**Background**
A small firm builds wearable robots to order for research laboratories. Its customers study overhead and raised-arm work and need a powered exoskeleton for both shoulders, worn like a rucksack, that carries part of the weight of the upper arms. Each unit is set up for one wearer. About 20 a year are expected.

**Goals**
- Support 2 kg at each upper arm, lasting, anywhere in the range.
- Let each arm swing 120° forward and 20° back from hanging, 55° in all sideways, and 80° in all inward and outward.
- Move the driven joints at 180°/s.
- Run for one hour on a charge at a mean draw of 40 W.
- Let the wearer move both arms when the power is off.
- Know every joint's position at switch-on, without a homing move.

**Constraints**
- Total mass at most 7.5 kg, battery included.
- At most 650 mm from the top of the back frame to the bottom of the waist support, and at most 180 mm behind the wearer's shoulder blades.
- The frame must follow the trunk as it bends, and put its weight on the waist.
- The laboratories' chargers serve six-cell packs of 22.2 V nominal.
- The wearer must be able to cut motor power with one hand. Power must not return by itself.
- Dry indoor use, next to clothing and hair.
- Parts and bought units should cost no more than €6,000 a set, for a price near €15,000.
- The firm has a prototype workshop with machining, sheet-metal work, printing and electronics assembly. Outside suppliers offer casting, moulding, gear cutting, extrusion, anodising, heat treatment, sewing and foam cutting.

**Design reasoning**

**What the shoulder asks for**
Sideways lifting is the hard case. J1, the sideways joint behind the shoulder blade, carries the 2 kg and the rest of the arm mechanism. In the neutral pose that is 9.81 × (2 × 0.23 + 0.82 × 0.22 + 0.60 × 0.23 + 0.50 × 0.06) = about 7.9 N m. J3, the forward joint, carries less: with the arm level and the cuff at its furthest, 227 mm out, the 2 kg makes 4.5 N m and the bar adds about 1 N m.

The structure sees more than that. A peak of 17 N m at J3, with the cuff slid in to 87 mm, is 195 N at the arm. With the arm forward, this acts 0.26 m ahead of J1's bearing and tilts it with 51 N m.

**Two motors an arm, not three**
An arm needs sideways, forward and inward-outward motion. A third drive on each arm would add about 1.3 kg in all and take the total past 7.5 kg. The inward-outward hinge, J2, is therefore free, and the wearer moves it. It runs from 20° out to 75° in, against two faces of its block.

The three axes do not meet in the wearer's own joint. A fixed cuff would drag along the arm, so the cuff slides 140 mm on a rail guide and its tilt is set for the wearer.

**One flat drive, used four times**
J3 could use a smaller motor. At 20 units a year, 80 identical drives are cheaper than two families of 40, and the cost aim decides it.

The motor is a frameless 78 × 11 mm outrunner, 1.65 N m rated. With an 8 mm stack and 1.2 N m the drive would hold 9.25 N m, against the 10.5 that J1 would then need at worst. A 6:1 stage at 95% would give 9.4 N m, again less than J1 needs. Two stages would hold more but would be harder for the wearer to turn with the power off. One planetary stage with 14, 43 and 100 teeth gives 8.14:1, so about 12.8 N m lasting. The driver limits the motor to 2.2 N m, which gives 17 N m at the joint. At 180°/s the motor turns at 244 rpm and is rated for 650.

The gear room reaches back into the stator's 58 mm bore, so its rear wall and shaft bearing take no length of their own. Placed wholly in front of the windings, it would lengthen each drum by about 12 mm, a third of the depth I have left. The drum is 96 mm across and 51 mm long. A crossed roller ring of 50 × 61 × 5 mm carries output and tilting moment together.

The low ratio also lets motor current stand for joint torque, which saves four torque sensors. There is no brake, so the arms stay free without power.

For position at switch-on, the 26 teeth on the rotor's nut turn an idler of 31. The idler lags by 58° a rotor turn, so the two magnets give one answer over about 270° of joint travel.

**Links that carry a twisting load**
Inner link, hinge block, ladder, motor mount and arm bar are milled from 7075. Castings or moulds would need tooling for 20 or 40 pieces a year.

In the arm bar, 195 N acts 94.5 mm from the bar's middle and twists it with 18.4 N m. At the first pocket two 5 × 10 mm rims and a 3 mm floor remain, with a torsion constant near 750 mm⁴. The shear stress is 18,400 × 5 / 750 = about 120 MPa, against roughly 290 MPa at yield.

The inner link takes most of the 51 N m as twist. Pocketed, with a torsion constant near 1,000 mm⁴, it would see 51,000 × 5 / 1,000 = 255 MPa. It is therefore solid, at about 50 g more a link. Where the groove for the hinge block leaves 8 mm, the constant is near 8,700 mm⁴ and the stress 51,000 × 8 / 8,700 = about 47 MPa. It should still be strain-gauged first.

The free hinge must turn lightly under load. With the arm forward, 195 N acts 0.25 m ahead of J2. That is 49 N m, and over the 28 mm between its bearings about 1,740 N on each. Plain bushes on the 10 mm pin would drag with 2 × 1,740 × 0.1 × 5 mm = 1.7 N m, so needle bearings go in.

**A stiff box on the back, soft below**
A 5 mm motor plate in 7075 holds both J1 drums 210 mm apart. Two 18 mm thick cheeks join it to a 4 mm back plate. Each cheek takes one arm's 51 N m through screw rows 44 mm apart, about 580 N a screw. Below them the plate alone, 66 mm wide at its narrowest, could see both arms' 2 × 195 × 0.22 = 86 N m: 6 × 86,000 / (66 × 4²) = about 490 MPa, above the 276 or so at which 6061 yields. What pad and straps relieve must be worked out, and the plate thickened if that falls short. The battery lies between the plates, and the control board stands behind the motor plate.

A rigid spine down to the waist would lever against the wearer at each bend. Two rods with ball ends, 207 mm between centres, lead the weight to a 3 mm bent lumbar plate and belt. Each eye tilts about 11°.

**Covers, sheet and cloth at 20 a year**
A €5,000 mould would add €250 to each first-year housing shell. Shell, lower cover, cradle and cuffs are therefore sintered in PA12, with 1.6 mm housing walls. Back plate, ears and lumbar plate are laser-cut sheet, bent where needed. Most drum parts are turned, then milled and drilled. The steel gears are cut and hardened by a supplier. Bearings, rails, rod ends, motors, connectors and buckles are bought.

**Stops, fingers and a safe cut-off**
Each drive has two sleeved stop screws, 3° beyond the controller's range. They stand 3 mm high under the moving link, in a gap too low for a finger. Hair could still be drawn in, so a brush strip runs 200° round the rim under each link. The upper stop has three holes. J1 is set to 35°, J3 to 135°. J1 may be opened to 50° only with J3 set back to 120° or less.

A latching button on the right shoulder strap has two contacts. It drops a relay and a MOSFET switch in series, and leaves the encoders alive. The motors return only when the mode button is pressed.

**Leads across moving joints**
One 6 mm loom a side runs from the control board to J1's driver and on to J3's. It carries power and CAN, so no motor phase wire crosses a joint. Clips hold it on both sides of J1 and J2, and the slack hangs between them. The pack's charging lead runs down the right rod to a parked plug at the belt.

**Building and servicing it**
The four drives are built first. The J1 pair goes on the motor plate with brush strips, stops and inner links, followed by cheeks, control board and back plate. Each arm is built aside in two halves. The hinge block with its ladder is screwed to the inner link, and the J3 drive with bar and cuff to the ladder. Then come rods, housing, battery and harness. Two screws free the lower cover, and the pack slides out downward once its plug is pulled and its charging lead untied. A driver board lifts off its motor plug once lid, bus plugs and four screws are out.

**Check against the brief**
- 2 kg lasting, everywhere: met on torque at J1 and J3 by estimate, missed at J2. With J2 and the cuff both fully out, I estimate 10.7 N m at J1, against 1.65 × 8.14 × 0.95 = 12.8 lasting. The heat in the closed drum is to be tested. J2 has no drive: with J1 at 35° its axis leans 63°, and 2 kg held 0.39 m ahead of it pulls inward with 2 × 9.81 × 0.39 × sin 63° = 6.8 N m, left to the wearer. It needs a balance spring, still to be designed.
- Swing: met, at 135° forward, 25° back, 65° sideways and 95° inward and outward, against 120°, 20°, 55° and 80°. Turning fully in needs the arm raised first, so that the cuff clears the straps.
- 180°/s: met on motor speed; to be tested under load.
- One hour: 22.2 V × 2.2 Ah = 49 Wh, or 1.2 h at 40 W. Met at that draw while the pack still gives 82% of its charge; its ageing and the real draw are to be tested.
- Moving with the power off: no brake or worm prevents it; the drag, which the 11 mm stack raises, is to be tested. The price is that support vanishes when power fails. Each driver then shorts its motor's windings through its own transistors for a few seconds, fed by a capacitor, so that a raised arm is slowed as it sinks and is free afterwards. Its speed, the added drag and the jolt to a fast arm are to be tested.
- Position at switch-on: met for the driven joints by paired encoders, and for J2 by a ring magnet; the cuff's tilt is screwed fast at one of three known settings. Missed for the cuff's slide and the rods' ball ends, which have no sensor. Does the buyer need these too, at the cost of more sensors and leads?
- Mass: 2.82 + 2 × (0.50 + 0.82 + 0.60) + 0.35 = 7.0 kg by estimate, so the 7.5 is still to be proved on the scales. My own budget of 5.8 kg is missed.
- Height: met, about 570 mm of the 650 from the ears to the lumbar plate. Depth: met, from the face of the back pad 124 mm to the plugs and about 145 to the looms, of the 180.
- Following the trunk, with the weight on the waist: to be tested on wearers.
- 22.2 V pack: met, with six cells of 3.7 V.
- Cut-off: the strap button is within reach of one hand; the switching and the deliberate restart are to be tested.
- Dry indoor use: met with felt and sealed bearings at the gear room. Clothing and hair: missed, as the hanging looms can catch. Elastic sleeves between the clips must draw them in, and their length and pull have to be worked out on moving arms. The brush strips close the 3.5 mm gaps at the rims, but hair that falls inside a rim can still reach a link's edge, so this is to be tested.
- €6,000 a set: not costed, so the price near €15,000 isn't shown either. Quotes for all parts and bought units must be added up first. The shared drive, the free J2, the missing torque sensors and the processes without moulds serve it.

One more weak spot remains. With J2 turned in, the arm bands can cross the body's middle, as the wearer's own arms can. The controller must read J2's encoders and keep J1 and J3 from driving the arms together; those limits are still to be set.

The model that follows has no loom sleeves, no spring at J2, and no sensors on the cuff's slide and the ball ends. The sleeves, the spring and the back plate's strength hold up its release, and so does the buyer's answer on the sensors.

design.py (build123d, millimetres) builds the pieces and their assembly, and ends with product, the parts list, where each made piece names the folder of its shop programs. Its other words: bodies: what moves as one, the first standing still; joins: how the copies of a body hold; joints: a tree, each at 0 in the pose drawn; stops: copies that meet at the end of a range; loops: pins that close a linkage; couples: gears, screws, belts and cables; cables: drawn only; order: each copy with the way it comes from, and how far; show: about six seconds of the product at work; stands: false if it is held, hung or bolted down; mounted: what a wall, door or bench holds; yearly: how many are made in a year; spec: the ratings, loads, sizes and flows of such a product; drives: what moves each axis; tools: tool points with their payload. Part 1 of 4:

FILE: design.py
"""Back-worn powered shoulder exoskeleton.

Each arm has a driven abduction joint (J1) behind the shoulder blade, a free hinge (J2) and a driven
flexion joint (J3) beside the shoulder. Two ball-ended rods carry the weight down to a lumbar plate.
The wearer stands on the +y side and faces +y.
"""

import math

from build123d import *


# ---- Axes. Back frame: x right, y forward from 3 mm before the J1 lids, z up from the J1 axes.
# Arm frame: a outward from J1 along the kinked link, y forward, h up the J2 axis from the ladder's middle.
J1_HEIGHT, BACK_LEAN = 455, 6
J1_X, J1_Y, KINK, ARM_DROP = 105, -3, 28, 32
J2_A, J2_Y = 130, 61
J3_LID_A, J3_Y = 275, 224
J1_RANGE, J2_RANGE, J3_RANGE = (-30, 35), (-20, 75), (-25, 135)
J1_SETTINGS, J3_SETTINGS = (20, J1_RANGE[1], 50), (90, 120, J3_RANGE[1])  # the upper stops are set for the wearer; J1 is opened to 50 only with J3 set back
OVERTRAVEL, EYE_TILT = 3, 11
CUFF_TILT = (-20, 25)  # the cuff's upper end, and its lower end, toward the bar; it locks at both ends and at 0
SLIDE_RANGE = (-60, 80)  # the cuff along the bar, from hanging arms to J1's highest setting

# ---- Fits and standard holes
EDGE, PRESS, SLIP, GLUE, REGISTER = 0.3, 0.02, 0.04, 0.05, 0.12
CLEAR = {2.5: 2.9, 3: 3.4, 4: 4.5, 5: 5.5, 6: 6.6}
SINK = {3: 6.8, 4: 9}  # countersinks for ISO 10642

# ---- Actuator: z runs from the lid to the output
DRUM_D, DRUM_L, OUTPUT_Z = 96, 51, 59.5
LID_T, LID_WINDOW_T, LID_D, LID_RING_BORE, LID_PCD = 2, 1.5, 82, 73, 87
LID_ANGLES = [a for a in range(0, 360, 30) if a != 180]
SHELL_SCREW_Z, SHELL_ANGLES = 47.5, range(15, 360, 30)
SOCKET_L, SOCKET_W, SOCKET_H = 16, 5.4, 11  # two XT30 power poles and four signal poles
SOCKET_PLACES = [(-41.5, 90), (-13, 90)]  # x and turn of the rim socket and of the middle one
DRUM_TURNS = (-120, -60, 0, 0)  # each actuator on its mount: at J1 the looms leave sideways
BOARD_T, DRIVER_D, DRIVER_TAB, DRIVER_SEAT_Z = 1.6, 78, (44.5, 18), 12.6
DRIVER_PCD, DRIVER_ANGLES = 70, (30, 150, 210, 330)
SHELL_BORE, SHELL_END_Z, BAY_D, BAY_FLOOR_Z, BULKHEAD_Z, BULKHEAD_BORE = 93, 50, 79, 20.8, 22, 15
LOBE_SIZE, LOBE_R, LOBE_CORNER, LUG_W = (14, 17.2), 39.2, 3.5, 8
UNDERCUT, UNDERCUT_R = (22, 12), 35  # diameter and height: the bosses of the lid screws are cut away under their threads
END_WALL_Z, BOSS_D, BOSS_Z, BOSS_LIP_Z, BOSS_LIP_BORE = (33.8, 35.3), 19, 28.5, 29.5, 12.5  # the wall that shuts the gear room, and its bearing boss
DUCT_ANGLE, DUCT_ARC, DUCT_WALL, DUCT_CHANNEL, ROTOR_ROOM = 255, 20, 1.1, 7.4, 0.7  # the duct that leads the motor's wires past the rotor
DUCT_PEG, DUCT_PEG_ANGLE, WIRE_SLOT = (2, 2), 7.5, (7, 14)
AIR_HOLE, AIR_PCD = 22, 48
REAR_BEARING, FRONT_BEARING = (6, 8.9, 15, 5), (5, 6.9, 11, 5)  # 696 and 685, sealed: bore, inner ring, outside, width
OUTPUT_BEARING, OUTPUT_BEARING_Z = (50, 55, 61, 5), 50  # CRBT505
STATOR_BORE, STATOR_D, STATOR_Z, WINDING_D, WINDING_OUT = 58, 78, (30, 41), (66, 76.5), 2.5
ROTOR_D, ROTOR_SEAT, AIR_GAP, ROTOR_Z, MAGNETS_Z = 85, 82, 0.5, (24.5, 41.5), 29.5
HUB_Z, HUB_WEB_Z, HUB_D, HUB_COLLAR, HUB_NOSE, HUB_RIM_BORE, HUB_RIM_Z = 21, (23.5, 25.3), 11, 13, 9.4, 79.5, 29
KEY, KEY_L, KEY_Z, KEY_SUNK = 2, 8, 26.1, 1.2  # DIN 6885 A 2 x 2 x 8
MODULE, SUN_TEETH, PLANET_TEETH, RING_TEETH, BACKLASH = 0.5, 14, 43, 100, 0.04
SHIFT = 0.3  # profile shift: outward on the sun, against undercut, and inward on planets and ring
RATIO, ORBIT, PLANET_ANGLES = 1 + RING_TEETH / SUN_TEETH, MODULE * (SUN_TEETH + PLANET_TEETH) / 2, (60, 180, 300)
SUN_Z, SUN_THREAD_Z, SUN_TEETH_Z, SUN_COLLAR, FRONT_BEARING_Z = 17.8, 22, (END_WALL_Z[1], 48.4), 6, 49
NUT_Z, NUT_D, NUT_FLATS, NUT_FLAT_L, MAGNET_D, MAGNET_T, MAGNET_SUNK = 16.5, 11.5, 10, 2.3, 8, 2.5, 1  # the nut clamps the rotor and carries the encoder's magnet
NUT_TEETH, IDLER_TEETH, IDLER_BACKLASH = 26, 31, 0.12  # the idler's magnet lags the nut's by 58 degrees a turn, which tells the rotor's turn at power-up
IDLER_Z, IDLER_TEETH_Z, IDLER_HUB, IDLER_MAGNET_D, IDLER_MAGNET_Z, IDLER_GRIP = 15.3, 18.2, 10, 6, 14.8, 0.08
IDLER_BEARING, IDLER_BEARING_Z = (3, 4.3, 7, 3), 17.5  # 683, on a post of the bay's floor
PLANET_Z, PLANET_W, PLANET_BORE, NEEDLE_D, PLANET_PIN = 42.2, 6, 9.99, 10.02, (6, 14)  # an HK0606 cup, oversize until it is in its N6 bore, on a hardened pin
THRUST_WASHER = (6.1, 12, 0.2)  # DIN 988, on each side of a planet
RING_D, RING_Z, RING_FLANGE_Z, RING_RECESS, RING_RECESS_Z = 54, 41.5, 46.5, 57, 48.2
RING_PIN, RING_PIN_R, RING_PIN_Z, RING_PIN_ANGLES = (2, 6), 29, 43, (90, 210, 330)
CASE_STEP, CASE_RIM_Z, CASE_PILOT, CASE_END_Z = 65, 45, 73, 54.8
CASE_GROOVE, CASE_GROOVE_Z = (65.4, 78), 48
RIM_POCKET, RIM_POCKET_R, RIM_POCKET_ANGLES = (7.5, 15, 4), 41, (30, 90, 150, 210, 330)  # between the threads of the case's rim
MOUNT_PCD, MOUNT_ANGLES, CLAMP_PCD, CLAMP_T, CLAMP_BORE = 85, range(0, 360, 60), 67, 2, 57.5
CAGE_D, CAGE_BORE, CAGE_T, POST_Z, POST_D, POST_R, POST_ANGLES = 47, 15, 3, 41.9, 8, 19, (0, 120, 240)
CAGE_SOCKET = (6.2, 1.5)  # blind, so that the planet pins are shut in between cage plate and output ring
CAGE_HOLE, CAGE_HOLE_PCD, OUTPUT_RING_HOLE = 7, 37, 7.5  # lightening holes
CARRIER_Z, CARRIER_FLANGE, CARRIER_RELIEF, PILOT_D, PILOT_L = 48.5, 53, 9, 20, 3
OUTPUT_PCD, OUTPUT_ANGLES, OUTPUT_RING_T, HUB_T = 35, range(30, 360, 60), 4.5, 6
SEAL_D, SEAL_T, SEAL_GAP, SEAL_RELIEF = 61, 2, 1.3, 0.3  # a soft, oiled felt ring runs on the clamp ring, under a lip that stands clear of the link
DOWEL, DOWEL_R, DOWEL_ANGLE, DOWEL_Z = (3, 14), 21, 180, 50.5  # in a blind hole
STOP_SCREW, BUFFER_D = (6, 8), 10  # a sleeved set screw, driven home against the motor case
STOP_LUG, J1_LUG_ANGLE = (10, 8, 3), -25  # the stops meet a lug under the inner link or the arm bar, in a gap too low for a finger
BRUSH_T, BRUSH_ARC, J3_BRUSH_ANGLE = 2, 200, 55  # bristles round the rim keep hair out of that gap, wherever the link stands

# ---- Back
PLATE_T = 5  # motor plate and J3 ring
MOTOR_PLATE, MOTOR_WINDOW = (124, -38, 43), (76, 50)  # width, lower and upper edge
CHEEK_X, CHEEK_T, CHEEK_H, CHEEK_POST, CHEEK_WEB = 47, 18, 54, 10, 2  # two posts and a web
CHEEK_ROWS, CHEEK_WINDOW = 10, (21, 20)  # two rows of screws at each end take the arm's fore-and-aft moment
BACK_Y, BACK_T = 88, 4
BACK_OUTLINE = [(84, 104, 4), (84, 58, 4), (58, 52, 6), (58, -36, 8), (43, -53, 8), (33, -92, 20)]
BACK_WINDOWS = [(0, 84, 80, 22), (0, 17, 56, 74)]  # none below the cheeks, where the arms' whole moment bends the plate
TONGUE_Z, TONGUE_BEND, TONGUE_R, TONGUE_L, TONGUE_W = -126.5, 13, 12, 32, 66
EAR_T, EAR_SCREWS = 4, [(76, 96), (76, 70)]
EAR_OUTLINE = [(66, 105, 3), (103, 108, 6), (111, 122, 6), (158, 106, 6), (153, 71, 3), (103, 60, 10), (66, 54, 3)]
EAR_SLOT_AT, EAR_SLOT, EAR_SLOT_TILT, EAR_BAR = (131, 103), (44, 9), 19, 7
WALL, HOUSING_Y, SPLIT_Z, DRUM_ROOM = 1.6, -2, -53, 50.5
HOUSING_FRONT = [(59, 110, 3), (59, 56, 4), (69, 40, 0), (69, -31, 0), (43, SPLIT_Z, 0), (33, -92, 20), (31, -126, 6)]
HOUSING_SIDE = [(52, 110, 6), (HOUSING_Y, 58, 6), (HOUSING_Y, SPLIT_Z, 0), (35, -126, 4)]
WINDOW, WINDOW_Z = (65, 43), 22
TOP_VENT = [(37, 61, 2), (72, 61, 2), (72, 90, 2), (63, 90, 2)]
SIDE_PORT, SIDE_PORT_AT = (28, 16), (46, -74)
LOOM_PORT, LOOM_PORT_Y, LOOM_PORT_UP, LOOM_SLIT = 10, 23, 9, 7  # a slit to the split lets the loom in
FOOT_PORT, FOOT_PORT_X, GROMMET_LIP = 9, 7, 1.5  # a notch for the charging lead, closed by the back plate
STOP_PORT, STOP_PORT_Z = 8, 79  # the like for the stop button's lead
HOUSING_SCREWS, TOP_SCREW, FOOT_SCREW = [(57, 37), (57, -31)], (49, 100), (22, -117)
WELL_D, WELL_BORE, LIP = 10, 6.4, 5
SERVICE_DOWN, SERVICE_D, SERVICE_PITCH = 34, 20, 25
PANEL, PANEL_Y, PANEL_T, PANEL_SCREWS = (64, 42), 6.5, 2, (55, 33)
BUTTON_X, BUTTON_D = 20, 16
CONTROL, CONTROL_HOLES, STANDOFF_L = (80, 88), (68, 62), 8
CONTROL_SOCKETS, BATTERY_SOCKET_AT, XT60 = [(21, -36), (-21, -36)], (0, -22), (16, 8.2, 14)
BATTERY, CRADLE_WALL, CRADLE_SCREWS = (70, 108, 22), 2, [(20, 62), (42, -41)]
LEDGE, LEDGE_Y = (27, 16, 4), 75  # inner edge, height and thickness of the lower cover's two ledges under the pack
CUSHION_T, CUSHION_GAP = 3, 2  # the cradle squeezes the foam by a third
PAD_T, PAD_HOLE, BACK_PAD_T, BACK_PAD_HOLE = 10, 8, 20, 15  # the holes let a key reach the sunk screws

# ---- Back support. Bracket frame: y up the tongue, z toward the rear
BRACKET, BRACKET_TOP, BRACKET_SCREWS = (72, 65, 8), -3, [(x, y) for x in (-23, 23) for y in (-10, -25)]
LUG_WIDTH, LUG_R, LUG_AT, LUG_RAMP_Y = 35, 11, (-79, 6), -42
KEEPER, KEEPER_Y, KEEPER_PITCH, KEEPER_WINDOW, KEEPER_WINDOW_Y = (64, 56, 3), -56, 20, (48, 14), 15
BRACKET_PAD, BRACKET_PAD_Y = (80, 88), -51
BRACKET_POCKETS, BRACKET_POCKET_DEPTH = [(0, -24, 34, 34), (0, -78, 27, 16), (25, -48, 14, 32), (-25, -48, 14, 32)], 6  # x, y, width, height
ROD_X, ROD_L, ROD_LEAN, ROD_D, ROD_END_GAP, SPACER_D, SPACER_BORE = 40, 207, 17, 14, 22, 16, 6.2
ROD_BORE, ROD_PLUG_L, ROD_COLLAR, ROD_GLUE = 12, 15, 2, 0.2  # a tube, with a tapped plug bonded into each end
EYE_D, EYE_W, BALL_D, BALL_W, EYE_L, EYE_NOSE = 20, 6.75, 12.7, 9, 36, 9  # ISO 12240-4 K, M6
LUMBAR_FLAT, LUMBAR_H, LUMBAR_T, LUMBAR_R, WING_L, WING_BEND = 130, 55, 3, 6, 76, 30
BELT_SLOT, BELT_BAR, EYE_BEHIND, EYE_UP = (11, 39.5), 5, 16, 12
LUMBAR_BOSS_D, LUMBAR_BOSS_PITCH, BOSS_NOSE_L = 20, 13, 2.5

# ---- Arm
LINK_W, LINK_T, LINK_END_A, LINK_HEAD, LINK_NOSE, LINK_TAPER = 58, 10, 111.5, 56, 46, 10
LINK_SCREW_A, LINK_SCREW_H, LINK_GROOVE, LINK_RIM = 82, 10, 2, 5
BLOCK_A, BLOCK_REAR_Y, BLOCK_H, BLOCK_R, BLOCK_HORN = (112, 150), 43, 40, 14, 20
BLOCK_TONGUE_A, BLOCK_TONGUE_T = 73, 8
COVER_T, COVER_SCREW_A, COVER_SCREW_H = 2, 143, 14
HINGE_BEARING, HINGE_RING_L = (10, 14, 20, 12), 13  # HK1412 needle cup on an IR 10 x 14 x 13: bore, race, outside, width
HINGE_SEAT, HINGE_CUP_D = 19.97, 20.02  # R6, as a drawn cup needs in aluminium; the cup is oversize until it is in
HINGE_WASHER, HINGE_PLAY = (14.3, 26, 1), 0.5  # a thrust washer on each face of the block, and the end play, glue lines included
SLEEVE_D, SLEEVE_COLLAR, RING_MAGNET = 13.5, (19.6, 2), (18, 5)  # the collar seats the magnet and centres the sleeve until the pin is in
SENSOR, SENSOR_A, SENSOR_LEAD = (18, 22, 6), 129, (3, 5)
FORK_T, FORK_ROOT, FORK_END = 5, 17.3, 24
FORK_PLAY, FORK_LEAD_IN = 0.1, (3, 15)  # length and angle
LADDER_ANGLE, LADDER_H, LADDER_T = 28, 40, 12
LADDER_WINDOWS, LADDER_RAIL = [(25, 37), (43, 78), (84, 95)], 6
MOUNT_T, MOUNT_END_Y, CORNER_T, CORNER_SCREW_H = 12, 116, 12, 13
MOUNT_ROOM, MOUNT_RIM, MOUNT_POCKETS = 50, 4, (4, 4)
BAR_W, BAR_T, BAR_L, BAR_HUB = 30, 10, 162, 54
BAR_POCKETS = [(27, 50, 20, 3), (114, 160, 26, 1.5)]  # from, to, width, floor
CARRIAGE, CARRIAGE_TOP, CARRIAGE_HOLES, CARRIAGE_HOLE_DEPTH = (45.4, 27, 10), 13, (20, 20), 3.5  # MGN12H
CARRIAGE_AT, CARRIAGE_SEAT, CARRIAGE_ROOM, SEAT_CORNER, SCREW_SUNK = 82, 7.5, 0.6, 1.7, 0.5  # the block is fixed in the bar, halfway along the cuff's reach, and so high that the rail clears the hub of the loaded bar
RAIL, RAIL_PITCH, RAIL_HOLES, RAIL_END = (190, 12, 8), 25, 8, 20  # MGN12; it slides with the cuff, and ends so far below the pivot
SLIDE_PIN, SLIDE_BUFFER, SLIDE_PIN_Y = (3, 14), (6, 7), 9.25  # two hardened, sleeved pins at each end of the block meet the hooks at the rail's ends
HOOK_OUT, HOOK_T, HOOK_DEPTH, RAIL_GROOVE = 5, 4, 7.5, 2
CLEVIS_ENDS, CLEVIS_W, CLEVIS_T, CLEVIS_LUG, CLEVIS_SCREWS, CLEVIS_HOLE_DEPTH = (-42, 31), 20, 5, (10, 34), 3, 7  # the lug's eye and foot
PIVOT_AT, PIVOT_H = 147, 18  # high enough for the cuff to tilt
PIVOT_SCREW, PIVOT_THREAD, PIVOT_HEAD = (6, 10), (5, 9.5), (10, 4.5, 3)  # a shoulder screw from each side
LOCK_R, LOCK_SCREW, LOCK_INSERT = 17, (4, 35), (5, 6)  # a screw through fork and lug locks the tilt, so that J1 lifts the arm by a couple on the two bands
CUFF_FORK_T, CUFF_FORK_PLAY, CUFF_WASHER_T = 8, 0.3, 2
CUFF_L, CUFF_W, CUFF_T, CUFF_R, CUFF_GAP, CUFF_PAD_T = 110, 35, 7, 50, 6, 3
BRIDGE, BRIDGE_BAR, BRIDGE_W = (35, 10), 3.5, 8

# ---- Harness
WEBBING_T, WIDE, NARROW, LAP = 2, 38, 25, 40
BUCKLE, BUCKLE_BAR = (66, 46, 9), 4
ADJUSTER_L, ADJUSTER_WALL, GRIP = 24, 2.5, 0.3  # GRIP: how far jaws sink into webbing, and a hole into rubber
CHEST, CHEST_Y, WAIST = (310, 225), -49, (300, 215)  # width and depth of the wearer
BACK_STRAP_FLAT, BACK_STRAP_ANGLE, ADJUSTER_X = 80, 18, 80
FRONT_R, SHOULDER_R, SHOULDER_RISE, STRAP_TILT = 62, 80, 45, 16

# ---- Where the leads meet the boards
PHASE_ANGLE, PHASE_PAD_R, PHASE_WIRE, HEADER_H = 75, 32.5, 1.6, 8
PHASE_PINS = [(3.5 * k, 1 if k % 2 else 1.7) for k in range(-2, 3)]  # place and hole: the thermistor's two poles lie between the three phases
PHASE_PLUG, PHASE_SOCKET_H, PHASE_NOSE, PHASE_PEGS = (19, 6, 3.5), 4.5, 3.2, (2, 14)  # the plug stands on the bay's floor; the socket, under the driver, mates as that is lowered
SOCKET_PINS, XT60_PITCH, XT60_HOLE = [(-5.2, 0, 1.9), (-0.2, 0, 1.9), *[(x, y, 0.9) for x in (3.8, 6) for y in (1.1, -1.1)]], 7.2, 4.5
SWITCH_HEADERS_AT, STOP_HEADER_AT, SERVICE_HEADER_AT = [(-BUTTON_X, 38), (BUTTON_X, 38)], (0, 38), (0, -40)

# ---- Small bought parts
LOOM_D, CHARGE_D, STOP_LEAD_D, PLUG_H, PLUG_BOOT = 6, 5, 4, 9, 14
LATCH, LATCH_BARB, LATCH_DEPTH, LATCH_ROOM = (1, 3.6), 0.6, 3, 3  # a bus plug's latch: thickness and width, its barb, how far down that catches, and its room in the lid
CLIP_T, CLIP_W, CLIP_TAB = 1, 7, 5.5  # P-clips: band, and from the cable's side to the screw
MOUNT_CLIPS, CLIP_HOLE_DEPTH = [(-96, -4), (-96, 4)], 8.5
BUTTON_L, BUTTON_CAP, STOP_BOX, IMU, RAIL_SEAT = 22, 13, (44, 34, 22), (36, 24, 12), 3.5

# ---- Places that follow from the sizes
SIDES = (1, -1)  # right, left
DRUM_END_Y = J1_Y + DRUM_L
PLATE_Y = DRUM_END_Y + PLATE_T
LINK_Y = J1_Y + OUTPUT_Z + LINK_T
BACK_FRONT_Y = BACK_Y + BACK_T
RING_A = J3_LID_A - DRUM_L - PLATE_T
IDLER_X = MODULE * (NUT_TEETH + IDLER_TEETH) / 2
CAGE_Z = POST_Z - CAGE_T
CLAMP_Z = OUTPUT_BEARING_Z + OUTPUT_BEARING[3]
REAR_BEARING_Z = END_WALL_Z[1] - REAR_BEARING[3]
BATTERY_Z = SPLIT_Z + BATTERY[1] / 2 + 0.3
HINGE_STACK = BLOCK_H + 2 * HINGE_WASHER[2] + HINGE_PLAY
FORK_GAP = HINGE_STACK + FORK_PLAY
FORK_H = BLOCK_H + 2 * (HINGE_WASHER[2] + FORK_T)
CONTROL_Y = DRUM_END_Y - STANDOFF_L
LAYER = WEBBING_T + 0.1
BUCKLE_EYE = BUCKLE_BAR / 2 + WEBBING_T / 2 + 0.9
BOTTOM = (Align.CENTER, Align.CENTER, Align.MIN)
TOP = (Align.CENTER, Align.CENTER, Align.MAX)


def sin(degrees):
    return math.sin(math.radians(degrees))


def cos(degrees):
    return math.cos(math.radians(degrees))


def polar(r, degrees):
    return r * cos(degrees), r * sin(degrees)


def circle_of(pcd, angles):
    return [polar(pcd / 2, a) for a in angles]


def grid(w, h, x=0, y=0):
    return [(x + i * w / 2, y + j * h / 2) for i in SIDES for j in SIDES]


def both(points):
    """Each point and its mirror image across x = 0."""
    return [(s * x, y) for x, y in points for s in SIDES]


def frame(origin, x, z):
    return Plane(origin, x_dir=x, z_dir=z).location


def at(place, x=0, y=0, z=0):
    return [round(v, 4) for v in (place * Pos(x, y, z)).position]


def way(place, x=0, y=0, z=0):
    return [round(v, 6) for v in ((place * Pos(x, y, z)).position - place.position).normalized()]


def pin_seat(pin):
    """The reamed hole that grips a dowel."""
    return round(pin[0] - (PRESS if pin[0] >= 5 else PRESS / 2), 2)


def stop_angles(low, highs, direction=0):
    """Where the lower stop and the upper ones stand round an output, for a lug in that direction."""
    aside = OVERTRAVEL + math.degrees(math.asin((STOP_LUG[1] + BUFFER_D) / MOUNT_PCD))
    return [direction + low - aside, *[direction + high + aside for high in highs]]


J1_STOPS, J3_STOPS = stop_angles(J1_RANGE[0], J1_RANGE[1:], J1_LUG_ANGLE), stop_angles(J3_RANGE[0], J3_RANGE[1:])
J1_STOP_HOLES, J3_STOP_HOLES = stop_angles(J1_RANGE[0], J1_SETTINGS, J1_LUG_ANGLE), stop_angles(J3_RANGE[0], J3_SETTINGS)
FLIP = Rot(180, 0, 0)
BACK = Pos(0, 0, J1_HEIGHT) * Rot(-BACK_LEAN, 0, 0)


def rearward(y):
    """A plane of the back: x right, y up, z toward the rear."""
    return BACK * frame((0, y, 0), (1, 0, 0), (0, -1, 0))


def bent(radius, angle):
    """From a sheet's inner face before a bend about x to that face after it; the sheet runs toward -y."""
    return Pos(0, 0, -radius) * Rot(angle, 0, 0) * Pos(0, 0, radius)


# The left arm frame is the right one turned over, so that both arms share their pieces.
ARM = {s: BACK * frame((s * J1_X, 0, 0), (s * cos(KINK), 0, sin(KINK)), (-sin(KINK), 0, s * cos(KINK))) * Pos(0, 0, -s * ARM_DROP) for s in SIDES}
J1 = {s: BACK * frame((s * J1_X, J1_Y, 0), (1, 0, 0), (0, 1, 0)) for s in SIDES}
J2 = {s: ARM[s] * frame((J2_A, J2_Y, 0), (1, 0, 0), (0, 0, s)) for s in SIDES}
J3 = {s: ARM[s] * frame((J3_LID_A, J3_Y, 0), (0, 0, -s), (-1, 0, 0)) for s in SIDES}
DRUMS, OUTPUT_TURNS = [J1[1], J1[-1], J3[1], J3[-1]], [0, 180, 0, 0]
OUTPUTS = [drum * Rot(0, 0, turn) for drum, turn in zip(DRUMS, OUTPUT_TURNS)]
CASES = [drum * Rot(0, 0, turn) for drum, turn in zip(DRUMS, DRUM_TURNS)]
CARRIER_TURNS = [output - case for output, case in zip(OUTPUT_TURNS, DRUM_TURNS)]  # each carrier in its case
ROTOR_TURNS = [RATIO * (turn + PLANET_ANGLES[0]) for turn in CARRIER_TURNS]
ROTORS = [case * Rot(0, 0, turn) for case, turn in zip(CASES, ROTOR_TURNS)]
IDLERS = [case * Pos(IDLER_X, 0) * Rot(0, 0, -turn * NUT_TEETH / IDLER_TEETH) for case, turn in zip(CASES, ROTOR_TURNS)]
PLANETS = [case * Pos(*polar(ORBIT, turn + a), PLANET_Z) * Rot(0, 0, (turn + a) * (1 - RING_TEETH / PLANET_TEETH)) for case, turn in zip(CASES, CARRIER_TURNS) for a in PLANET_ANGLES]
DUCTS = [case * Rot(0, 0, DUCT_ANGLE) for case in CASES]
BRUSHES = [drum * Rot(0, 0, turn) for drum, turn in zip(DRUMS, (0, 180, -J3_BRUSH_ANGLE, J3_BRUSH_ANGLE))]
DRIVERS = [case * Pos(0, 0, DRIVER_SEAT_Z) * FLIP for case in CASES]
STOPS = [J1[s] * Pos(s * polar(MOUNT_PCD / 2, a)[0], -polar(MOUNT_PCD / 2, a)[1], DRUM_L) for s in SIDES for a in J1_STOPS]
STOPS += [J3[s] * Pos(*polar(MOUNT_PCD / 2, -s * a), DRUM_L) for s in SIDES for a in J3_STOPS]
LADDER = {s: ARM[s] * Pos(J2_A, J2_Y, 0) * Rot(0, 0, LADDER_ANGLE) for s in SIDES}
CORNER = Rot(0, 0, -LADDER_ANGLE) * frame((RING_A + MOUNT_T / 2 - J2_A, MOUNT_END_Y - J2_Y, 0), (1, 0, 0), (0, -1, 0))  # in the ladder
MOUNT = {s: ARM[s] * frame((RING_A, J3_Y, 0), (0, 1, 0), (1, 0, 0)) for s in SIDES}
BAR = {s: J3[s] * Pos(0, 0, OUTPUT_Z) for s in SIDES}
SLIDER = {s: BAR[s] * Pos(PIVOT_AT, 0, CARRIAGE_SEAT + CARRIAGE_TOP) for s in SIDES}  # on the rail's base, under the pivot
CUFF = {s: SLIDER[s] * frame((0, 0, CLEVIS_T + PIVOT_H), (0, 0, -1), (-1, 0, 0)) for s in SIDES}
LIMB = {s: CUFF[s] * Pos(-CUFF_GAP - CUFF_R, 0, 0) for s in SIDES}  # on the axis of the wearer's upper arm
BAND_Z = (CUFF_L - BRIDGE[0]) / 2
TONGUE_IN_PLATE = Pos(0, TONGUE_Z, 0) * bent(TONGUE_R, TONGUE_BEND)
TONGUE = rearward(BACK_FRONT_Y) * TONGUE_IN_PLATE
ROD = {s: Pos(*at(TONGUE, s * ROD_X, *LUG_AT)) * Rot(ROD_LEAN, 0, 0) for s in SIDES}
UPPER_EYE = {s: ROD[s] * frame((0, 0, 0), (0, 0, -1), (s, 0, 0)) for s in SIDES}
LOWER_EYE = {s: ROD[s] * frame((0, 0, -ROD_L), (0, 0, 1), (0, -1, 0)) for s in SIDES}
LUMBAR = frame((0, LOWER_EYE[1].position.Y + EYE_BEHIND + LUMBAR_T, LOWER_EYE[1].position.Z - EYE_UP), (1, 0, 0), (0, -1, 0))
WING = Pos(LUMBAR_FLAT / 2, 0, -LUMBAR_R) * Rot(0, WING_BEND, 0) * Pos(0, 0, LUMBAR_R)  # in the lumbar plate
BOSS_Y = EYE_UP + EYE_BEHIND * sin(ROD_LEAN) / cos(ROD_LEAN)
BOSS_L = EYE_BEHIND / cos(ROD_LEAN) - BALL_W / 2
SLOPE_ANGLE = math.degrees(math.atan2(HOUSING_SIDE[3][0] - HOUSING_Y, SPLIT_Z - HOUSING_SIDE[3][1]))
SERVICE = frame((0, HOUSING_Y, SPLIT_Z), (1, 0, 0), (0, -cos(SLOPE_ANGLE), -sin(SLOPE_ANGLE))) * Pos(0, -SERVICE_DOWN, 0)  # in the housing
FLANK_ANGLE = math.degrees(math.atan2(HOUSING_FRONT[3][1] - SPLIT_Z, HOUSING_FRONT[3][0] - HOUSING_FRONT[4][0]))
LOOM_PORTS = [frame((s * HOUSING_FRONT[4][0], LOOM_PORT_Y, SPLIT_Z), (s * cos(FLANK_ANGLE), 0, sin(FLANK_ANGLE)), (s * sin(FLANK_ANGLE), 0, -cos(FLANK_ANGLE))) * Pos(LOOM_PORT_UP, 0, 0) for s in SIDES]  # in the housing
FOOT = Pos(FOOT_PORT_X, BACK_Y - FOOT_PORT / 2 - GROMMET_LIP, HOUSING_SIDE[-1][1]) * FLIP  # in the housing
STOP_OUTLET = frame((HOUSING_FRONT[0][0], BACK_Y - STOP_PORT / 2 - GROMMET_LIP, STOP_PORT_Z), (0, 0, 1), (1, 0, 0))  # in the housing
PANEL_PLACE = rearward(PANEL_Y + PANEL_T) * Pos(0, WINDOW_Z, 0)
PACK = BACK * frame((0, BACK_Y, BATTERY_Z), (1, 0, 0), (0, -1, 0))
CHEST_PLACE = TONGUE * frame((0, CHEST_Y, -BRACKET[2]), (1, 0, 0), (0, 1, 0))
BELT_PLACE = LUMBAR * frame((0, 0, 0), (1, 0, 0), (0, 1, 0))


def shoulder_place(s):
    """On the bar of an ear: y square to the front of the chest strap, x up, z across the webbing."""
    bar = EAR_SLOT[1] / 2 + EAR_BAR / 2
    origin = at(BACK, s * (EAR_SLOT_AT[0] + bar * sin(EAR_SLOT_TILT)), BACK_Y - EAR_T / 2, EAR_SLOT_AT[1] + bar * cos(EAR_SLOT_TILT))
    forward, along = Vector(way(CHEST_PLACE, y=1)), Vector(way(BACK, -cos(STRAP_TILT), 0, s * sin(STRAP_TILT)))
    across = (along - forward * along.dot(forward)).normalized()
    return frame(origin, forward.cross(across), across)


SHOULDER = {s: shoulder_place(s) for s in SIDES}


# ---- Sketches and features that several pieces share
def rounded(corners):
    """A polygon of (x, y, corner radius)."""
    with BuildSketch() as sketch:
        Polygon(*[c[:2] for c in corners], align=None)
        if sketch.faces()[0].normal_at().Z < 0:
            Polygon(*[c[:2] for c in corners[::-1]], align=None, mode=Mode.REPLACE)
        for x, y, r in corners:
            if r:
                fillet(sketch.vertices().sort_by_distance((x, y, 0))[0], r)
    return sketch.sketch


def on_circle(sketch, r, x=0):
    """The corners where an outline runs into a circle about (x, 0)."""
    return [v for v in sketch.vertices() if abs(math.hypot(v.X - x, v.Y) - r) < 0.01 and abs(v.Y) > 0.01]


def symmetric(half):
    """The corners of a right half, from the top down, and their mirror images."""
    return [*half, *[(-x, y, r) for x, y, r in half[::-1]]]


def shoulders(start, steps, inside=False, edge=EDGE):
    """The (radius, z) outline of turned steps (diameter, to z), its standing edges chamfered."""
    points, sense = [], -1 if inside else 1
    for k, (d, end) in enumerate(steps):
        r, begin = d / 2, steps[k - 1][1] if k else start
        for z, into, j in ((begin, 1, k - 1), (end, -1, k + 1)):
            proud = sense * (r - steps[j][0] / 2) if 0 <= j < len(steps) else math.inf
            c = min(edge, proud / 2, (end - begin) / 3) if d and proud > 0 else 0
            points += [(r - sense * c, z), (r, z + into * c)][::into] if c else [(r, z)]
    return points


def half_section(outside, inside=None):
    inside = inside or [(0, outside[0][1]), (0, outside[-1][1])]
    points = [p for k, p in enumerate(outside + inside[::-1]) if not k or p != (outside + inside[::-1])[k - 1]]
    return Plane.XZ * rounded([(r, z, 0) for r, z in points])


def tube(bore, d, start, end, edge=EDGE):
    return half_section(shoulders(start, [(d, end)], edge=edge), shoulders(start, [(bore, end)], True, edge))


def holes(points, d, start, end, place=Location()):
    """Plain holes along z; threads are drawn at their major diameter."""
    with Locations(*[place * Pos(x, y, (start + end) / 2) for x, y in points]):
        Cylinder(d / 2, abs(end - start), mode=Mode.SUBTRACT)


def lead_ins(points, d, place, size=EDGE):
    """Chamfers, or countersinks, at the mouths of holes in the face z = 0 of place."""
    with Locations(*[place * Pos(x, y) for x, y in points]):
        Cone(d / 2, d / 2 + size, size, align=TOP, mode=Mode.SUBTRACT)


def countersinks(points, thread, place):
    lead_ins(points, CLEAR[thread], place, (SINK[thread] - CLEAR[thread]) / 2)


def tooth_corners(teeth, shift, addendum, dedendum, thicker):
    """For each tooth its involute flanks, as three points from root to tip and three from tip to root."""
    pitch = MODULE * teeth / 2
    base, thickness = pitch * cos(20), MODULE * (math.pi / 2 + 2 * shift * sin(20) / cos(20)) + thicker
    involute = lambda r: math.degrees(math.tan(t := math.acos(min(base / r, 1))) - t)
    half = lambda r: math.degrees(thickness / (2 * pitch)) + involute(pitch) - involute(r)
    radii = [pitch + MODULE * (shift + height) for height in (-dedendum, 0, addendum)]
    return [([polar(r, 360 * k / teeth - half(r)) for r in radii], [polar(r, 360 * k / teeth + half(r)) for r in radii[::-1]]) for k in range(teeth)]


def gear(flanks):
    edges = []
    for (up, down), (following, _) in zip(flanks, flanks[1:] + flanks[:1]):
        edges += [Edge.make_three_point_arc(*up), Edge.make_line(up[-1], down[0]), Edge.make_three_point_arc(*down), Edge.make_line(down[-1], following[0])]
    return Face(Wire(edges))


def run(a, b):
    """The straight run from wheel a to wheel b, and its heading. A wheel is (x, y, radius); a positive radius turns left."""
    heading = math.degrees(math.atan2(b[1] - a[1], b[0] - a[0]) - math.asin((b[2] - a[2]) / math.dist(a[:2], b[:2])))
    return *[(x + r * sin(heading), y - r * cos(heading)) for x, y, r in (a, b)], heading


def wraps(wheels):
    """The runs of a strip that is led round wheels, and the angle by which it turns at each."""
    runs = [run(a, b) for a, b in zip(wheels, wheels[1:])]
    return runs, [math.copysign((q[2] - p[2]) * math.copysign(1, w[2]) % 360, w[2]) for p, q, w in zip(runs, runs[1:], wheels[1:])]


def strip(wheels, thickness):
    """The edge view of webbing or sheet whose middle is led round wheels."""
    with BuildSketch() as sketch:
        with BuildLine():
            ends = []
            for side in SIDES:
                path = [(x, y, r - side * thickness / 2) for x, y, r in wheels]
                runs, turns = wraps(path)
                for start, end, _ in runs:
                    Line(start, end)
                for (x, y, r), before, after, turn in zip(path[1:], runs, runs[1:], turns):
                    ThreePointArc(before[1], (x + r * sin(before[2] + turn / 2), y - r * cos(before[2] + turn / 2)), after[0])
                ends.append((runs[0][0], runs[-1][1]))
            for a, b in zip(*ends):
                Line(a, b)
        make_face()
    return sketch.sketch


def backward(wheels):
    return [(x, y, -r) for x, y, r in wheels[::-1]]


def folded_eye(bar, following):
    """The start of a strap that is folded round a bar and lies back on its own first run."""
    (x, y), _, heading = run(bar, following)
    sense, neck, bend = math.copysign(1, bar[2]), 2 * abs(bar[2]) + 10, 8
    beside = lambda along, off: (x + along * cos(heading) - sense * off * sin(heading), y + along * sin(heading) + sense * off * cos(heading))
    return [(*beside(neck + LAP, LAYER), 0), (*beside(neck, LAYER + bend), -sense * bend), bar]


SHELL_TURNING = (shoulders(LID_T, [(DRUM_D, SHELL_END_Z)]),
                 shoulders(LID_T, [(LID_D + 0.4, LID_T + LID_WINDOW_T + 0.15), (BAY_D, DRIVER_SEAT_Z), (BULKHEAD_BORE, BULKHEAD_Z), (SHELL_BORE, SHELL_END_Z)], True))
CASE_TURNING = (shoulders(BOSS_Z, [(BOSS_D, STATOR_Z[0]), (STATOR_BORE - GLUE, STATOR_Z[1]), (CASE_STEP, CASE_RIM_Z), (SHELL_BORE - REGISTER, SHELL_END_Z), (DRUM_D, DRUM_L), (CASE_PILOT - SLIP, CASE_END_Z)]),
                shoulders(BOSS_Z, [(BOSS_LIP_BORE, BOSS_LIP_Z), (REAR_BEARING[2], END_WALL_Z[1]), (RING_D, RING_FLANGE_Z), (OUTPUT_BEARING[2], CASE_END_Z)], True))
RING_TURNING = (shoulders(RING_Z, [(RING_D - REGISTER, RING_FLANGE_Z), (OUTPUT_BEARING[2] - 0.2, OUTPUT_BEARING_Z)]),
                shoulders(RING_Z, [(MODULE * (RING_TEETH - 2 - 2 * SHIFT) - 0.4, RING_RECESS_Z), (RING_RECESS, OUTPUT_BEARING_Z)], True, 0.2))
RING_FLANKS = tooth_corners(RING_TEETH, -SHIFT, 1.25, 0.9, BACKLASH)
SUN_TURNING = (shoulders(SUN_Z, [(REAR_BEARING[0], SUN_TEETH_Z[0]), (MODULE * (SUN_TEETH + 2 + 2 * SHIFT), SUN_TEETH_Z[1]), (SUN_COLLAR, FRONT_BEARING_Z), (FRONT_BEARING[0], FRONT_BEARING_Z + FRONT_BEARING[3])], edge=0.2), None)
PLANET_TURNING = (shoulders(0, [(MODULE * (PLANET_TEETH + 2 - 2 * SHIFT), PLANET_W)], edge=0.2), shoulders(0, [(PLANET_BORE, PLANET_W)], True))
HUB_TURNING = (shoulders(HUB_Z, [(HUB_COLLAR, HUB_WEB_Z[0]), (ROTOR_D, ROTOR_Z[0]), (ROTOR_SEAT - GLUE, HUB_RIM_Z), (HUB_NOSE, REAR_BEARING_Z)]),
               shoulders(HUB_Z, [(REAR_BEARING[0] + PRESS, REAR_BEARING_Z)], True))
NUT_TURNING = (shoulders(NUT_Z, [(NUT_D, NUT_Z + NUT_FLAT_L), (MODULE * (NUT_TEETH + 2), HUB_Z)], edge=0.2), shoulders(NUT_Z, [(MAGNET_D + GLUE, NUT_Z + MAGNET_SUNK), (REAR_BEARING[0], HUB_Z)], True, 0))
IDLER_END_Z = IDLER_BEARING_Z + IDLER_BEARING[3]
IDLER_TURNING = (shoulders(IDLER_Z, [(IDLER_HUB, IDLER_TEETH_Z), (MODULE * (IDLER_TEETH + 2), IDLER_END_Z)], edge=0.2),
                 shoulders(IDLER_Z, [(IDLER_MAGNET_D - IDLER_GRIP, IDLER_BEARING_Z), (IDLER_BEARING[2] - IDLER_GRIP, IDLER_END_Z)], True))
IDLER_POST, IDLER_SHOULDER, IDLER_POST_Z = IDLER_BEARING[0] - SLIP, IDLER_BEARING[1] - 0.1, IDLER_BEARING_Z + 0.2
CARRIER_TURNING = (shoulders(POST_Z, [(CARRIER_FLANGE, OUTPUT_BEARING_Z), (OUTPUT_BEARING[0], CASE_END_Z), (PILOT_D - SLIP, OUTPUT_Z + PILOT_L)]),
                   shoulders(POST_Z, [(2 * POST_R - POST_D - 4, CARRIER_Z), (FRONT_BEARING[2] - PRESS / 2, FRONT_BEARING_Z + FRONT_BEARING[3]), (CARRIER_RELIEF, OUTPUT_Z), (0, OUTPUT_Z + PILOT_L)], True))
OUTPUT_RING_TURNING = (shoulders(0, [(CARRIER_FLANGE, CLAMP_T + SEAL_GAP), (SEAL_D, OUTPUT_RING_T - SEAL_RELIEF), (CARRIER_FLANGE, OUTPUT_RING_T)], edge=0.2), shoulders(0, [(PILOT_D, OUTPUT_RING_T)], True))
LID_HOLE_DEPTH, SHELL_HOLE_DEPTH, CLAMP_HOLE_DEPTH, POST_HOLE_DEPTH = 5.5, 6, 5.5, 7
CLAMP_SCREWS, AIR_HOLES = (circle_of(pcd, range(0, 360, 60)) for pcd in (CLAMP_PCD, AIR_PCD))
UNDERCUT_ANGLES = [a for a in LID_ANGLES if a not in DRIVER_ANGLES]
DUCT_PEGS = circle_of(MOUNT_PCD, (-DUCT_PEG_ANGLE, DUCT_PEG_ANGLE))
PHASE_ROW, PLUG_PEGS = Rot(0, 0, PHASE_ANGLE - 90) * Pos(0, PHASE_PAD_R), both([(PHASE_PEGS[1] / 2, 0)])  # in the case: x along the poles, y outward


def lobes():
    """The driver's bay reaches out between the bosses of the lid screws."""
    with BuildSketch() as sketch:
        Circle(BAY_D / 2)
        with Locations(*[Rot(0, 0, a) * Pos(LOBE_R, 0) for a in [*SHELL_ANGLES, 180]]):
            RectangleRounded(*LOBE_SIZE, LOBE_CORNER)
    return sketch.sketch


def bay_floor():
    """The bay under the driver, less the four lugs that carry it."""
    with BuildSketch() as sketch:
        add(lobes())
        with Locations(*[Rot(0, 0, a) * Pos(DRIVER_PCD / 2 + LUG_W / 2, 0) for a in DRIVER_ANGLES]):
            SlotOverall(2 * LUG_W, LUG_W + 1, mode=Mode.SUBTRACT)
        offset(amount=0.2 - LOBE_CORNER)
        offset(amount=LOBE_CORNER - 0.2)
    return sketch.sketch


def radial(angle, r):
    """On the drum's side at the height of the shell screws, z outward."""
    return Rot(0, 0, angle) * frame((r, 0, SHELL_SCREW_Z), (0, 1, 0), (1, 0, 0))


def wire_slot():
    """In the bulkhead, at the end of the duct: the motor's plug passes it."""
    with BuildSketch() as sketch, Locations(Rot(0, 0, DUCT_ANGLE) * Pos(LOBE_R + (LOBE_SIZE[0] - WIRE_SLOT[0]) / 2 - 0.05, 0)):
        RectangleRounded(*WIRE_SLOT, 2.7)
    return sketch.sketch


def make_drum_shell():
    with BuildPart() as part:
        revolve(half_section(*SHELL_TURNING), Axis.Z)
        extrude(Pos(0, 0, LID_T) * lobes(), DRIVER_SEAT_Z - LID_T, mode=Mode.SUBTRACT)
        extrude(Pos(0, 0, DRIVER_SEAT_Z) * bay_floor(), BAY_FLOOR_Z - DRIVER_SEAT_Z, mode=Mode.SUBTRACT)
        holes(circle_of(2 * UNDERCUT_R, UNDERCUT_ANGLES), UNDERCUT[0], BAY_FLOOR_Z - UNDERCUT[1], BAY_FLOOR_Z)
        extrude(Pos(0, 0, BAY_FLOOR_Z) * wire_slot(), BULKHEAD_Z - BAY_FLOOR_Z, mode=Mode.SUBTRACT)
        post = shoulders(IDLER_POST_Z, [(IDLER_POST, IDLER_END_Z)], edge=0.2)[:2] + [(IDLER_POST / 2, IDLER_END_Z), (IDLER_SHOULDER / 2, IDLER_END_Z), (IDLER_SHOULDER / 2, BAY_FLOOR_Z)]
        revolve(Pos(IDLER_X, 0) * half_section(post), Axis((IDLER_X, 0, 0), (0, 0, 1)))
        holes(PLUG_PEGS, PHASE_PEGS[0] + 0.1, BAY_FLOOR_Z, BULKHEAD_Z, PHASE_ROW)
        holes(circle_of(LID_PCD, LID_ANGLES), 2.5, LID_T, LID_T + LID_HOLE_DEPTH)
        holes(circle_of(DRIVER_PCD, DRIVER_ANGLES), 2.5, DRIVER_SEAT_Z, BULKHEAD_Z)
        for a in SHELL_ANGLES:
            holes([(0, 0)], CLEAR[2.5], -3, 0, radial(a, DRUM_D / 2))
    return part.part


def rim_pockets():
    with BuildSketch() as sketch, Locations(*[Rot(0, 0, a) * Pos(RIM_POCKET_R, 0) for a in RIM_POCKET_ANGLES]):
        RectangleRounded(*RIM_POCKET[:2], 3)
    return sketch.sketch


def make_motor_case():
    with BuildPart() as part:
        revolve(half_section(*CASE_TURNING), Axis.Z)
        revolve(tube(BOSS_D, RING_D, STATOR_Z[0], END_WALL_Z[0], 0), Axis.Z, mode=Mode.SUBTRACT)
        revolve(tube(*CASE_GROOVE, CASE_RIM_Z, CASE_GROOVE_Z, 0), Axis.Z, mode=Mode.SUBTRACT)
        extrude(Pos(0, 0, CASE_RIM_Z) * rim_pockets(), RIM_POCKET[2], mode=Mode.SUBTRACT)
        holes(circle_of(MOUNT_PCD, MOUNT_ANGLES), 3, CASE_RIM_Z, DRUM_L)
        holes(CLAMP_SCREWS, 2.5, CASE_END_Z - CLAMP_HOLE_DEPTH, CASE_END_Z)
        holes(circle_of(2 * RING_PIN_R, RING_PIN_ANGLES), RING_PIN[0], RING_PIN_Z - 0.5, RING_FLANGE_Z)
        holes(DUCT_PEGS, DUCT_PEG[0] + 0.2, CASE_RIM_Z, CASE_RIM_Z + DUCT_PEG[1] + 0.5, Rot(0, 0, DUCT_ANGLE))
        for a in SHELL_ANGLES:
            holes([(0, 0)], 2.5, -SHELL_HOLE_DEPTH, 0, radial(a, SHELL_BORE / 2))
    return part.part


def duct_section(off):
    """The room that lies further than off from the rotor's rim and end, as (radius, z)."""
    inner, outer, rear = STATOR_D / 2 + AIR_GAP, SHELL_BORE / 2 - 0.15, BULKHEAD_Z + 0.3
    r, z = ROTOR_D / 2 + off, ROTOR_Z[1] + off
    return Plane.XZ * rounded([(inner, z, 0), (r, z, off), (r, rear, 0), (outer, rear, 0), (outer, CASE_RIM_Z, 0), (inner, CASE_RIM_Z, 0)])


def make_wire_duct():
    """A channel round the rotor, open toward the case and the shell, which shut the wires in."""
    with BuildPart() as channel:
        revolve(Rot(0, 0, -DUCT_ARC / 2) * duct_section(ROTOR_ROOM + DUCT_WALL), Axis.Z, DUCT_ARC)
        Box(2 * DRUM_D, DUCT_CHANNEL, 2 * DRUM_L, mode=Mode.INTERSECT)
    with BuildPart() as part:
        revolve(Rot(0, 0, -DUCT_ARC / 2) * duct_section(ROTOR_ROOM), Axis.Z, DUCT_ARC)
        add(channel.part, mode=Mode.SUBTRACT)
        with Locations(*[(x, y, CASE_RIM_Z) for x, y in DUCT_PEGS]):
            Cylinder(DUCT_PEG[0] / 2, DUCT_PEG[1], align=BOTTOM)
    return part.part


def ring_notches():
    with BuildSketch() as sketch:
        with Locations(*[Rot(0, 0, a) * Pos(RING_PIN_R + 1.9, 0) for a in RING_PIN_ANGLES]):
            SlotCenterToCenter(4, RING_PIN[0] + SLIP)
    return sketch.sketch


def make_ring_gear():
    with BuildPart() as part:
        revolve(half_section(*RING_TURNING), Axis.Z)
        extrude(Pos(0, 0, RING_Z) * gear(RING_FLANKS), RING_RECESS_Z - RING_Z, mode=Mode.SUBTRACT)
        extrude(Pos(0, 0, RING_FLANGE_Z) * ring_notches(), OUTPUT_BEARING_Z - RING_FLANGE_Z, mode=Mode.SUBTRACT)
    return part.part


def tooth_gaps(teeth, shift, backlash=BACKLASH):
    with BuildSketch() as sketch:
        Circle(MODULE * (teeth / 2 + 3))
        add(gear(tooth_corners(teeth, shift, 1.1, 1.25, -backlash)), mode=Mode.SUBTRACT)
    return sketch.sketch

def make_sun_shaft():
    with BuildPart() as part:
        revolve(half_section(*SUN_TURNING), Axis.Z)
        extrude(Pos(0, 0, SUN_TEETH_Z[0]) * tooth_gaps(SUN_TEETH, SHIFT), SUN_TEETH_Z[1] - SUN_TEETH_Z[0], mode=Mode.SUBTRACT)
        with BuildSketch(Plane.YZ.offset(REAR_BEARING[0] / 2 - KEY_SUNK)), Locations((0, KEY_Z)):
            SlotOverall(KEY_L, KEY, rotation=90)
        extrude(amount=KEY, mode=Mode.SUBTRACT)
    return part.part


def make_planet():
    with BuildPart() as part:
        revolve(half_section(*PLANET_TURNING), Axis.Z)
        extrude(tooth_gaps(PLANET_TEETH, -SHIFT), PLANET_W, mode=Mode.SUBTRACT)
    return part.part


KEYWAY_TOP = REAR_BEARING[0] / 2 - KEY_SUNK + KEY + 0.1


def make_rotor_hub():
    with BuildPart() as part:
        revolve(half_section(*HUB_TURNING), Axis.Z)
        revolve(tube(HUB_D, HUB_RIM_BORE, HUB_WEB_Z[1], HUB_RIM_Z, 0), Axis.Z, mode=Mode.SUBTRACT)
        holes(AIR_HOLES, AIR_HOLE, *HUB_WEB_Z)
        with Locations((0, 0, HUB_Z)):
            Box(KEYWAY_TOP, KEY, REAR_BEARING_Z - HUB_Z, align=(Align.MIN, Align.CENTER, Align.MIN), mode=Mode.SUBTRACT)
    return part.part


def make_magnet_nut():
    with BuildPart() as part:
        revolve(half_section(*NUT_TURNING), Axis.Z)
        with Locations(*[(0, s * (NUT_FLATS + NUT_D) / 2, NUT_Z) for s in SIDES]):
            Box(NUT_D, NUT_D, NUT_FLAT_L, align=BOTTOM, mode=Mode.SUBTRACT)
        extrude(Pos(0, 0, NUT_Z + NUT_FLAT_L) * tooth_gaps(NUT_TEETH, 0), HUB_Z - NUT_Z - NUT_FLAT_L, mode=Mode.SUBTRACT)
    return part.part


def make_idler_gear():
    with BuildPart() as part:
        revolve(half_section(*IDLER_TURNING), Axis.Z)
        extrude(Pos(0, 0, IDLER_TEETH_Z) * tooth_gaps(IDLER_TEETH, 0, IDLER_BACKLASH), IDLER_END_Z - IDLER_TEETH_Z, mode=Mode.SUBTRACT)
    return part.part


def make_carrier():
    posts = circle_of(2 * POST_R, POST_ANGLES)
    with BuildPart() as part:
        revolve(half_section(*CARRIER_TURNING), Axis.Z)
        with BuildSketch(Plane.XY.offset(POST_Z)):
            Circle(CARRIER_FLANGE)
            with Locations(*posts):
                Circle(POST_D / 2, mode=Mode.SUBTRACT)
        extrude(amount=CARRIER_Z - POST_Z, mode=Mode.SUBTRACT)
        holes(posts, 3, POST_Z, POST_Z + POST_HOLE_DEPTH)
        holes(circle_of(2 * ORBIT, PLANET_ANGLES), pin_seat(PLANET_PIN), CARRIER_Z, CASE_END_Z)
        holes(circle_of(OUTPUT_PCD, OUTPUT_ANGLES), 4, CARRIER_Z, CASE_END_Z)
        holes([polar(DOWEL_R, DOWEL_ANGLE)], pin_seat(DOWEL), DOWEL_Z - 0.5, CASE_END_Z)
        lead_ins(circle_of(2 * ORBIT, PLANET_ANGLES), pin_seat(PLANET_PIN), Pos(0, 0, CASE_END_Z))
        lead_ins([polar(DOWEL_R, DOWEL_ANGLE)], pin_seat(DOWEL), Pos(0, 0, CASE_END_Z))
    return part.part


def make_cage_plate():
    with BuildPart() as part:
        Cylinder(CAGE_D / 2, CAGE_T, align=BOTTOM)
        holes([(0, 0)], CAGE_BORE, 0, CAGE_T)
        holes(circle_of(CAGE_HOLE_PCD, OUTPUT_ANGLES), CAGE_HOLE, 0, CAGE_T)
        holes(circle_of(2 * ORBIT, PLANET_ANGLES), CAGE_SOCKET[0], CAGE_T - CAGE_SOCKET[1], CAGE_T)
        holes(circle_of(2 * POST_R, POST_ANGLES), CLEAR[3], 0, CAGE_T)
        countersinks(circle_of(2 * POST_R, POST_ANGLES), 3, FLIP)
    return part.part


def output_holes(thickness):
    """What bolts to an output: six M4 and the dowel."""
    holes(circle_of(OUTPUT_PCD, OUTPUT_ANGLES), CLEAR[4], 0, thickness)
    holes([polar(DOWEL_R, DOWEL_ANGLE)], DOWEL[0] + 0.1, 0, thickness)


OUTPUT_RING_HOLES = circle_of(2 * DOWEL_R, range(DOWEL_ANGLE + 60, DOWEL_ANGLE + 360, 60))


def make_output_ring():
    with BuildPart() as part:
        revolve(half_section(*OUTPUT_RING_TURNING), Axis.Z)
        output_holes(OUTPUT_RING_T)
        holes(OUTPUT_RING_HOLES, OUTPUT_RING_HOLE, 0, OUTPUT_RING_T)
    return part.part


def make_felt_seal():
    with BuildPart() as part:
        revolve(tube(CARRIER_FLANGE + 0.2, SEAL_D - 0.4, 0, SEAL_T, 0), Axis.Z)
    return part.part


def make_clamp_ring():
    with BuildPart() as part:
        revolve(tube(CLAMP_BORE, CASE_PILOT - 0.6, 0, CLAMP_T, 0), Axis.Z)
        holes(CLAMP_SCREWS, CLEAR[2.5], 0, CLAMP_T)
    return part.part


def socket_openings():
    with BuildSketch() as sketch:
        with Locations(*[Pos(x, 0) * Rot(0, 0, turn) for x, turn in SOCKET_PLACES]):
            RectangleRounded(SOCKET_L + 2 * LATCH_ROOM, SOCKET_W + 0.6, 0.5)
    return sketch.sketch


def make_lid_ring():
    with BuildPart() as part:
        revolve(tube(LID_RING_BORE, DRUM_D, 0, LID_T, 0), Axis.Z)
        holes(circle_of(LID_PCD, LID_ANGLES), CLEAR[2.5], 0, LID_T)
        extrude(socket_openings(), LID_T, mode=Mode.SUBTRACT)
    return part.part


def make_lid():
    with BuildPart() as part:
        Cylinder(LID_D / 2, LID_WINDOW_T, align=BOTTOM)
        extrude(socket_openings(), LID_WINDOW_T, mode=Mode.SUBTRACT)
    return part.part


def socket_holes(place):
    for x, y, d in SOCKET_PINS:
        holes([(x, y)], d, 0, BOARD_T, place)


def make_driver_board():
    with BuildPart() as part:
        with BuildSketch() as outline:
            Circle(DRIVER_D / 2)
            with Locations((-DRIVER_TAB[0] / 2, 0)):
                Rectangle(*DRIVER_TAB)
            fillet(outline.vertices().filter_by_position(Axis.X, -DRIVER_TAB[0], -DRIVER_D / 4), 1.5)
        extrude(amount=BOARD_T)
        holes(circle_of(DRIVER_PCD, DRIVER_ANGLES), 2.7, 0, BOARD_T)
        for y, d in PHASE_PINS:
            holes([(PHASE_PAD_R, y)], d, 0, BOARD_T, Rot(0, 0, -PHASE_ANGLE))
        for x, turn in SOCKET_PLACES:
            socket_holes(Pos(x, 0) * Rot(0, 0, turn))
    return part.part


# ---- Back
def mount_holes(place, stops):
    """What carries an actuator, on its face z = PLATE_T: its pilot, six flush M3 and the threads for the stops."""
    holes([(0, 0)], CASE_PILOT, 0, PLATE_T, place)
    lead_ins([(0, 0)], CASE_PILOT, place * Pos(0, 0, PLATE_T), 0.5)
    holes(circle_of(MOUNT_PCD, MOUNT_ANGLES), CLEAR[3], 0, PLATE_T, place)
    countersinks(circle_of(MOUNT_PCD, MOUNT_ANGLES), 3, place * FLIP)
    holes(circle_of(MOUNT_PCD, stops), STOP_SCREW[0], 0, PLATE_T, place)


CHEEK_END_SCREWS = grid(CHEEK_H - CHEEK_POST, CHEEK_ROWS)  # in an end of the cheek
CHEEK_SCREWS, PLATE_STOPS = both([(CHEEK_X + x, z) for z, x in CHEEK_END_SCREWS]), {1: J1_STOP_HOLES, -1: [180 - a for a in J1_STOP_HOLES]}


def motor_plate_outline():
    width, low, high = MOTOR_PLATE
    with BuildSketch() as sketch:
        add(rounded(symmetric([(width / 2, high, 4), (J1_X - 20, high / 2, 0), (J1_X - 20, low / 2, 0), (width / 2, low, 4)])))
        with Locations((J1_X, 0), (-J1_X, 0)):
            Circle(DRUM_D / 2)
        fillet([v for s in SIDES for v in on_circle(sketch, DRUM_D / 2, s * J1_X)], 6)
        RectangleRounded(*MOTOR_WINDOW, 8, mode=Mode.SUBTRACT)
    return sketch.sketch


def make_motor_plate():
    with BuildPart() as part:
        extrude(motor_plate_outline(), PLATE_T)
        for s in SIDES:
            mount_holes(Pos(s * J1_X, 0), PLATE_STOPS[s])
        holes(CHEEK_SCREWS, CLEAR[4], 0, PLATE_T)
        holes(grid(*CONTROL_HOLES) + both(HOUSING_SCREWS), 3, 0, PLATE_T)
    return part.part


CHEEK_L, CHEEK_HOLE_DEPTH = BACK_Y - PLATE_Y, 10.5
CHEEK_ENDS = [frame((s * CHEEK_L / 2, 0, 0), (0, 1, 0), (s, 0, 0)) for s in SIDES]


def cheek_pocket():
    """Between the posts, on both sides of the web."""
    with BuildSketch() as sketch:
        Rectangle(CHEEK_L + 2 * CHEEK_T, CHEEK_H - 2 * CHEEK_POST)
    return sketch.sketch


def make_cheek():
    with BuildPart() as part:
        with BuildSketch():
            Rectangle(CHEEK_L, CHEEK_H)
            RectangleRounded(*CHEEK_WINDOW, 5, mode=Mode.SUBTRACT)
        extrude(amount=CHEEK_T / 2, both=True)
        for s in SIDES:
            extrude(Pos(0, 0, s * CHEEK_WEB / 2) * cheek_pocket(), s * CHEEK_T, mode=Mode.SUBTRACT)
        for end in CHEEK_ENDS:
            holes(CHEEK_END_SCREWS, 4, -CHEEK_HOLE_DEPTH, 0, end)
    return part.part


BACK_TAPPED = {3: both([TOP_SCREW, FOOT_SCREW, *[(x, BATTERY_Z + y) for x, y in CRADLE_SCREWS]]), 4: both(EAR_SCREWS)}
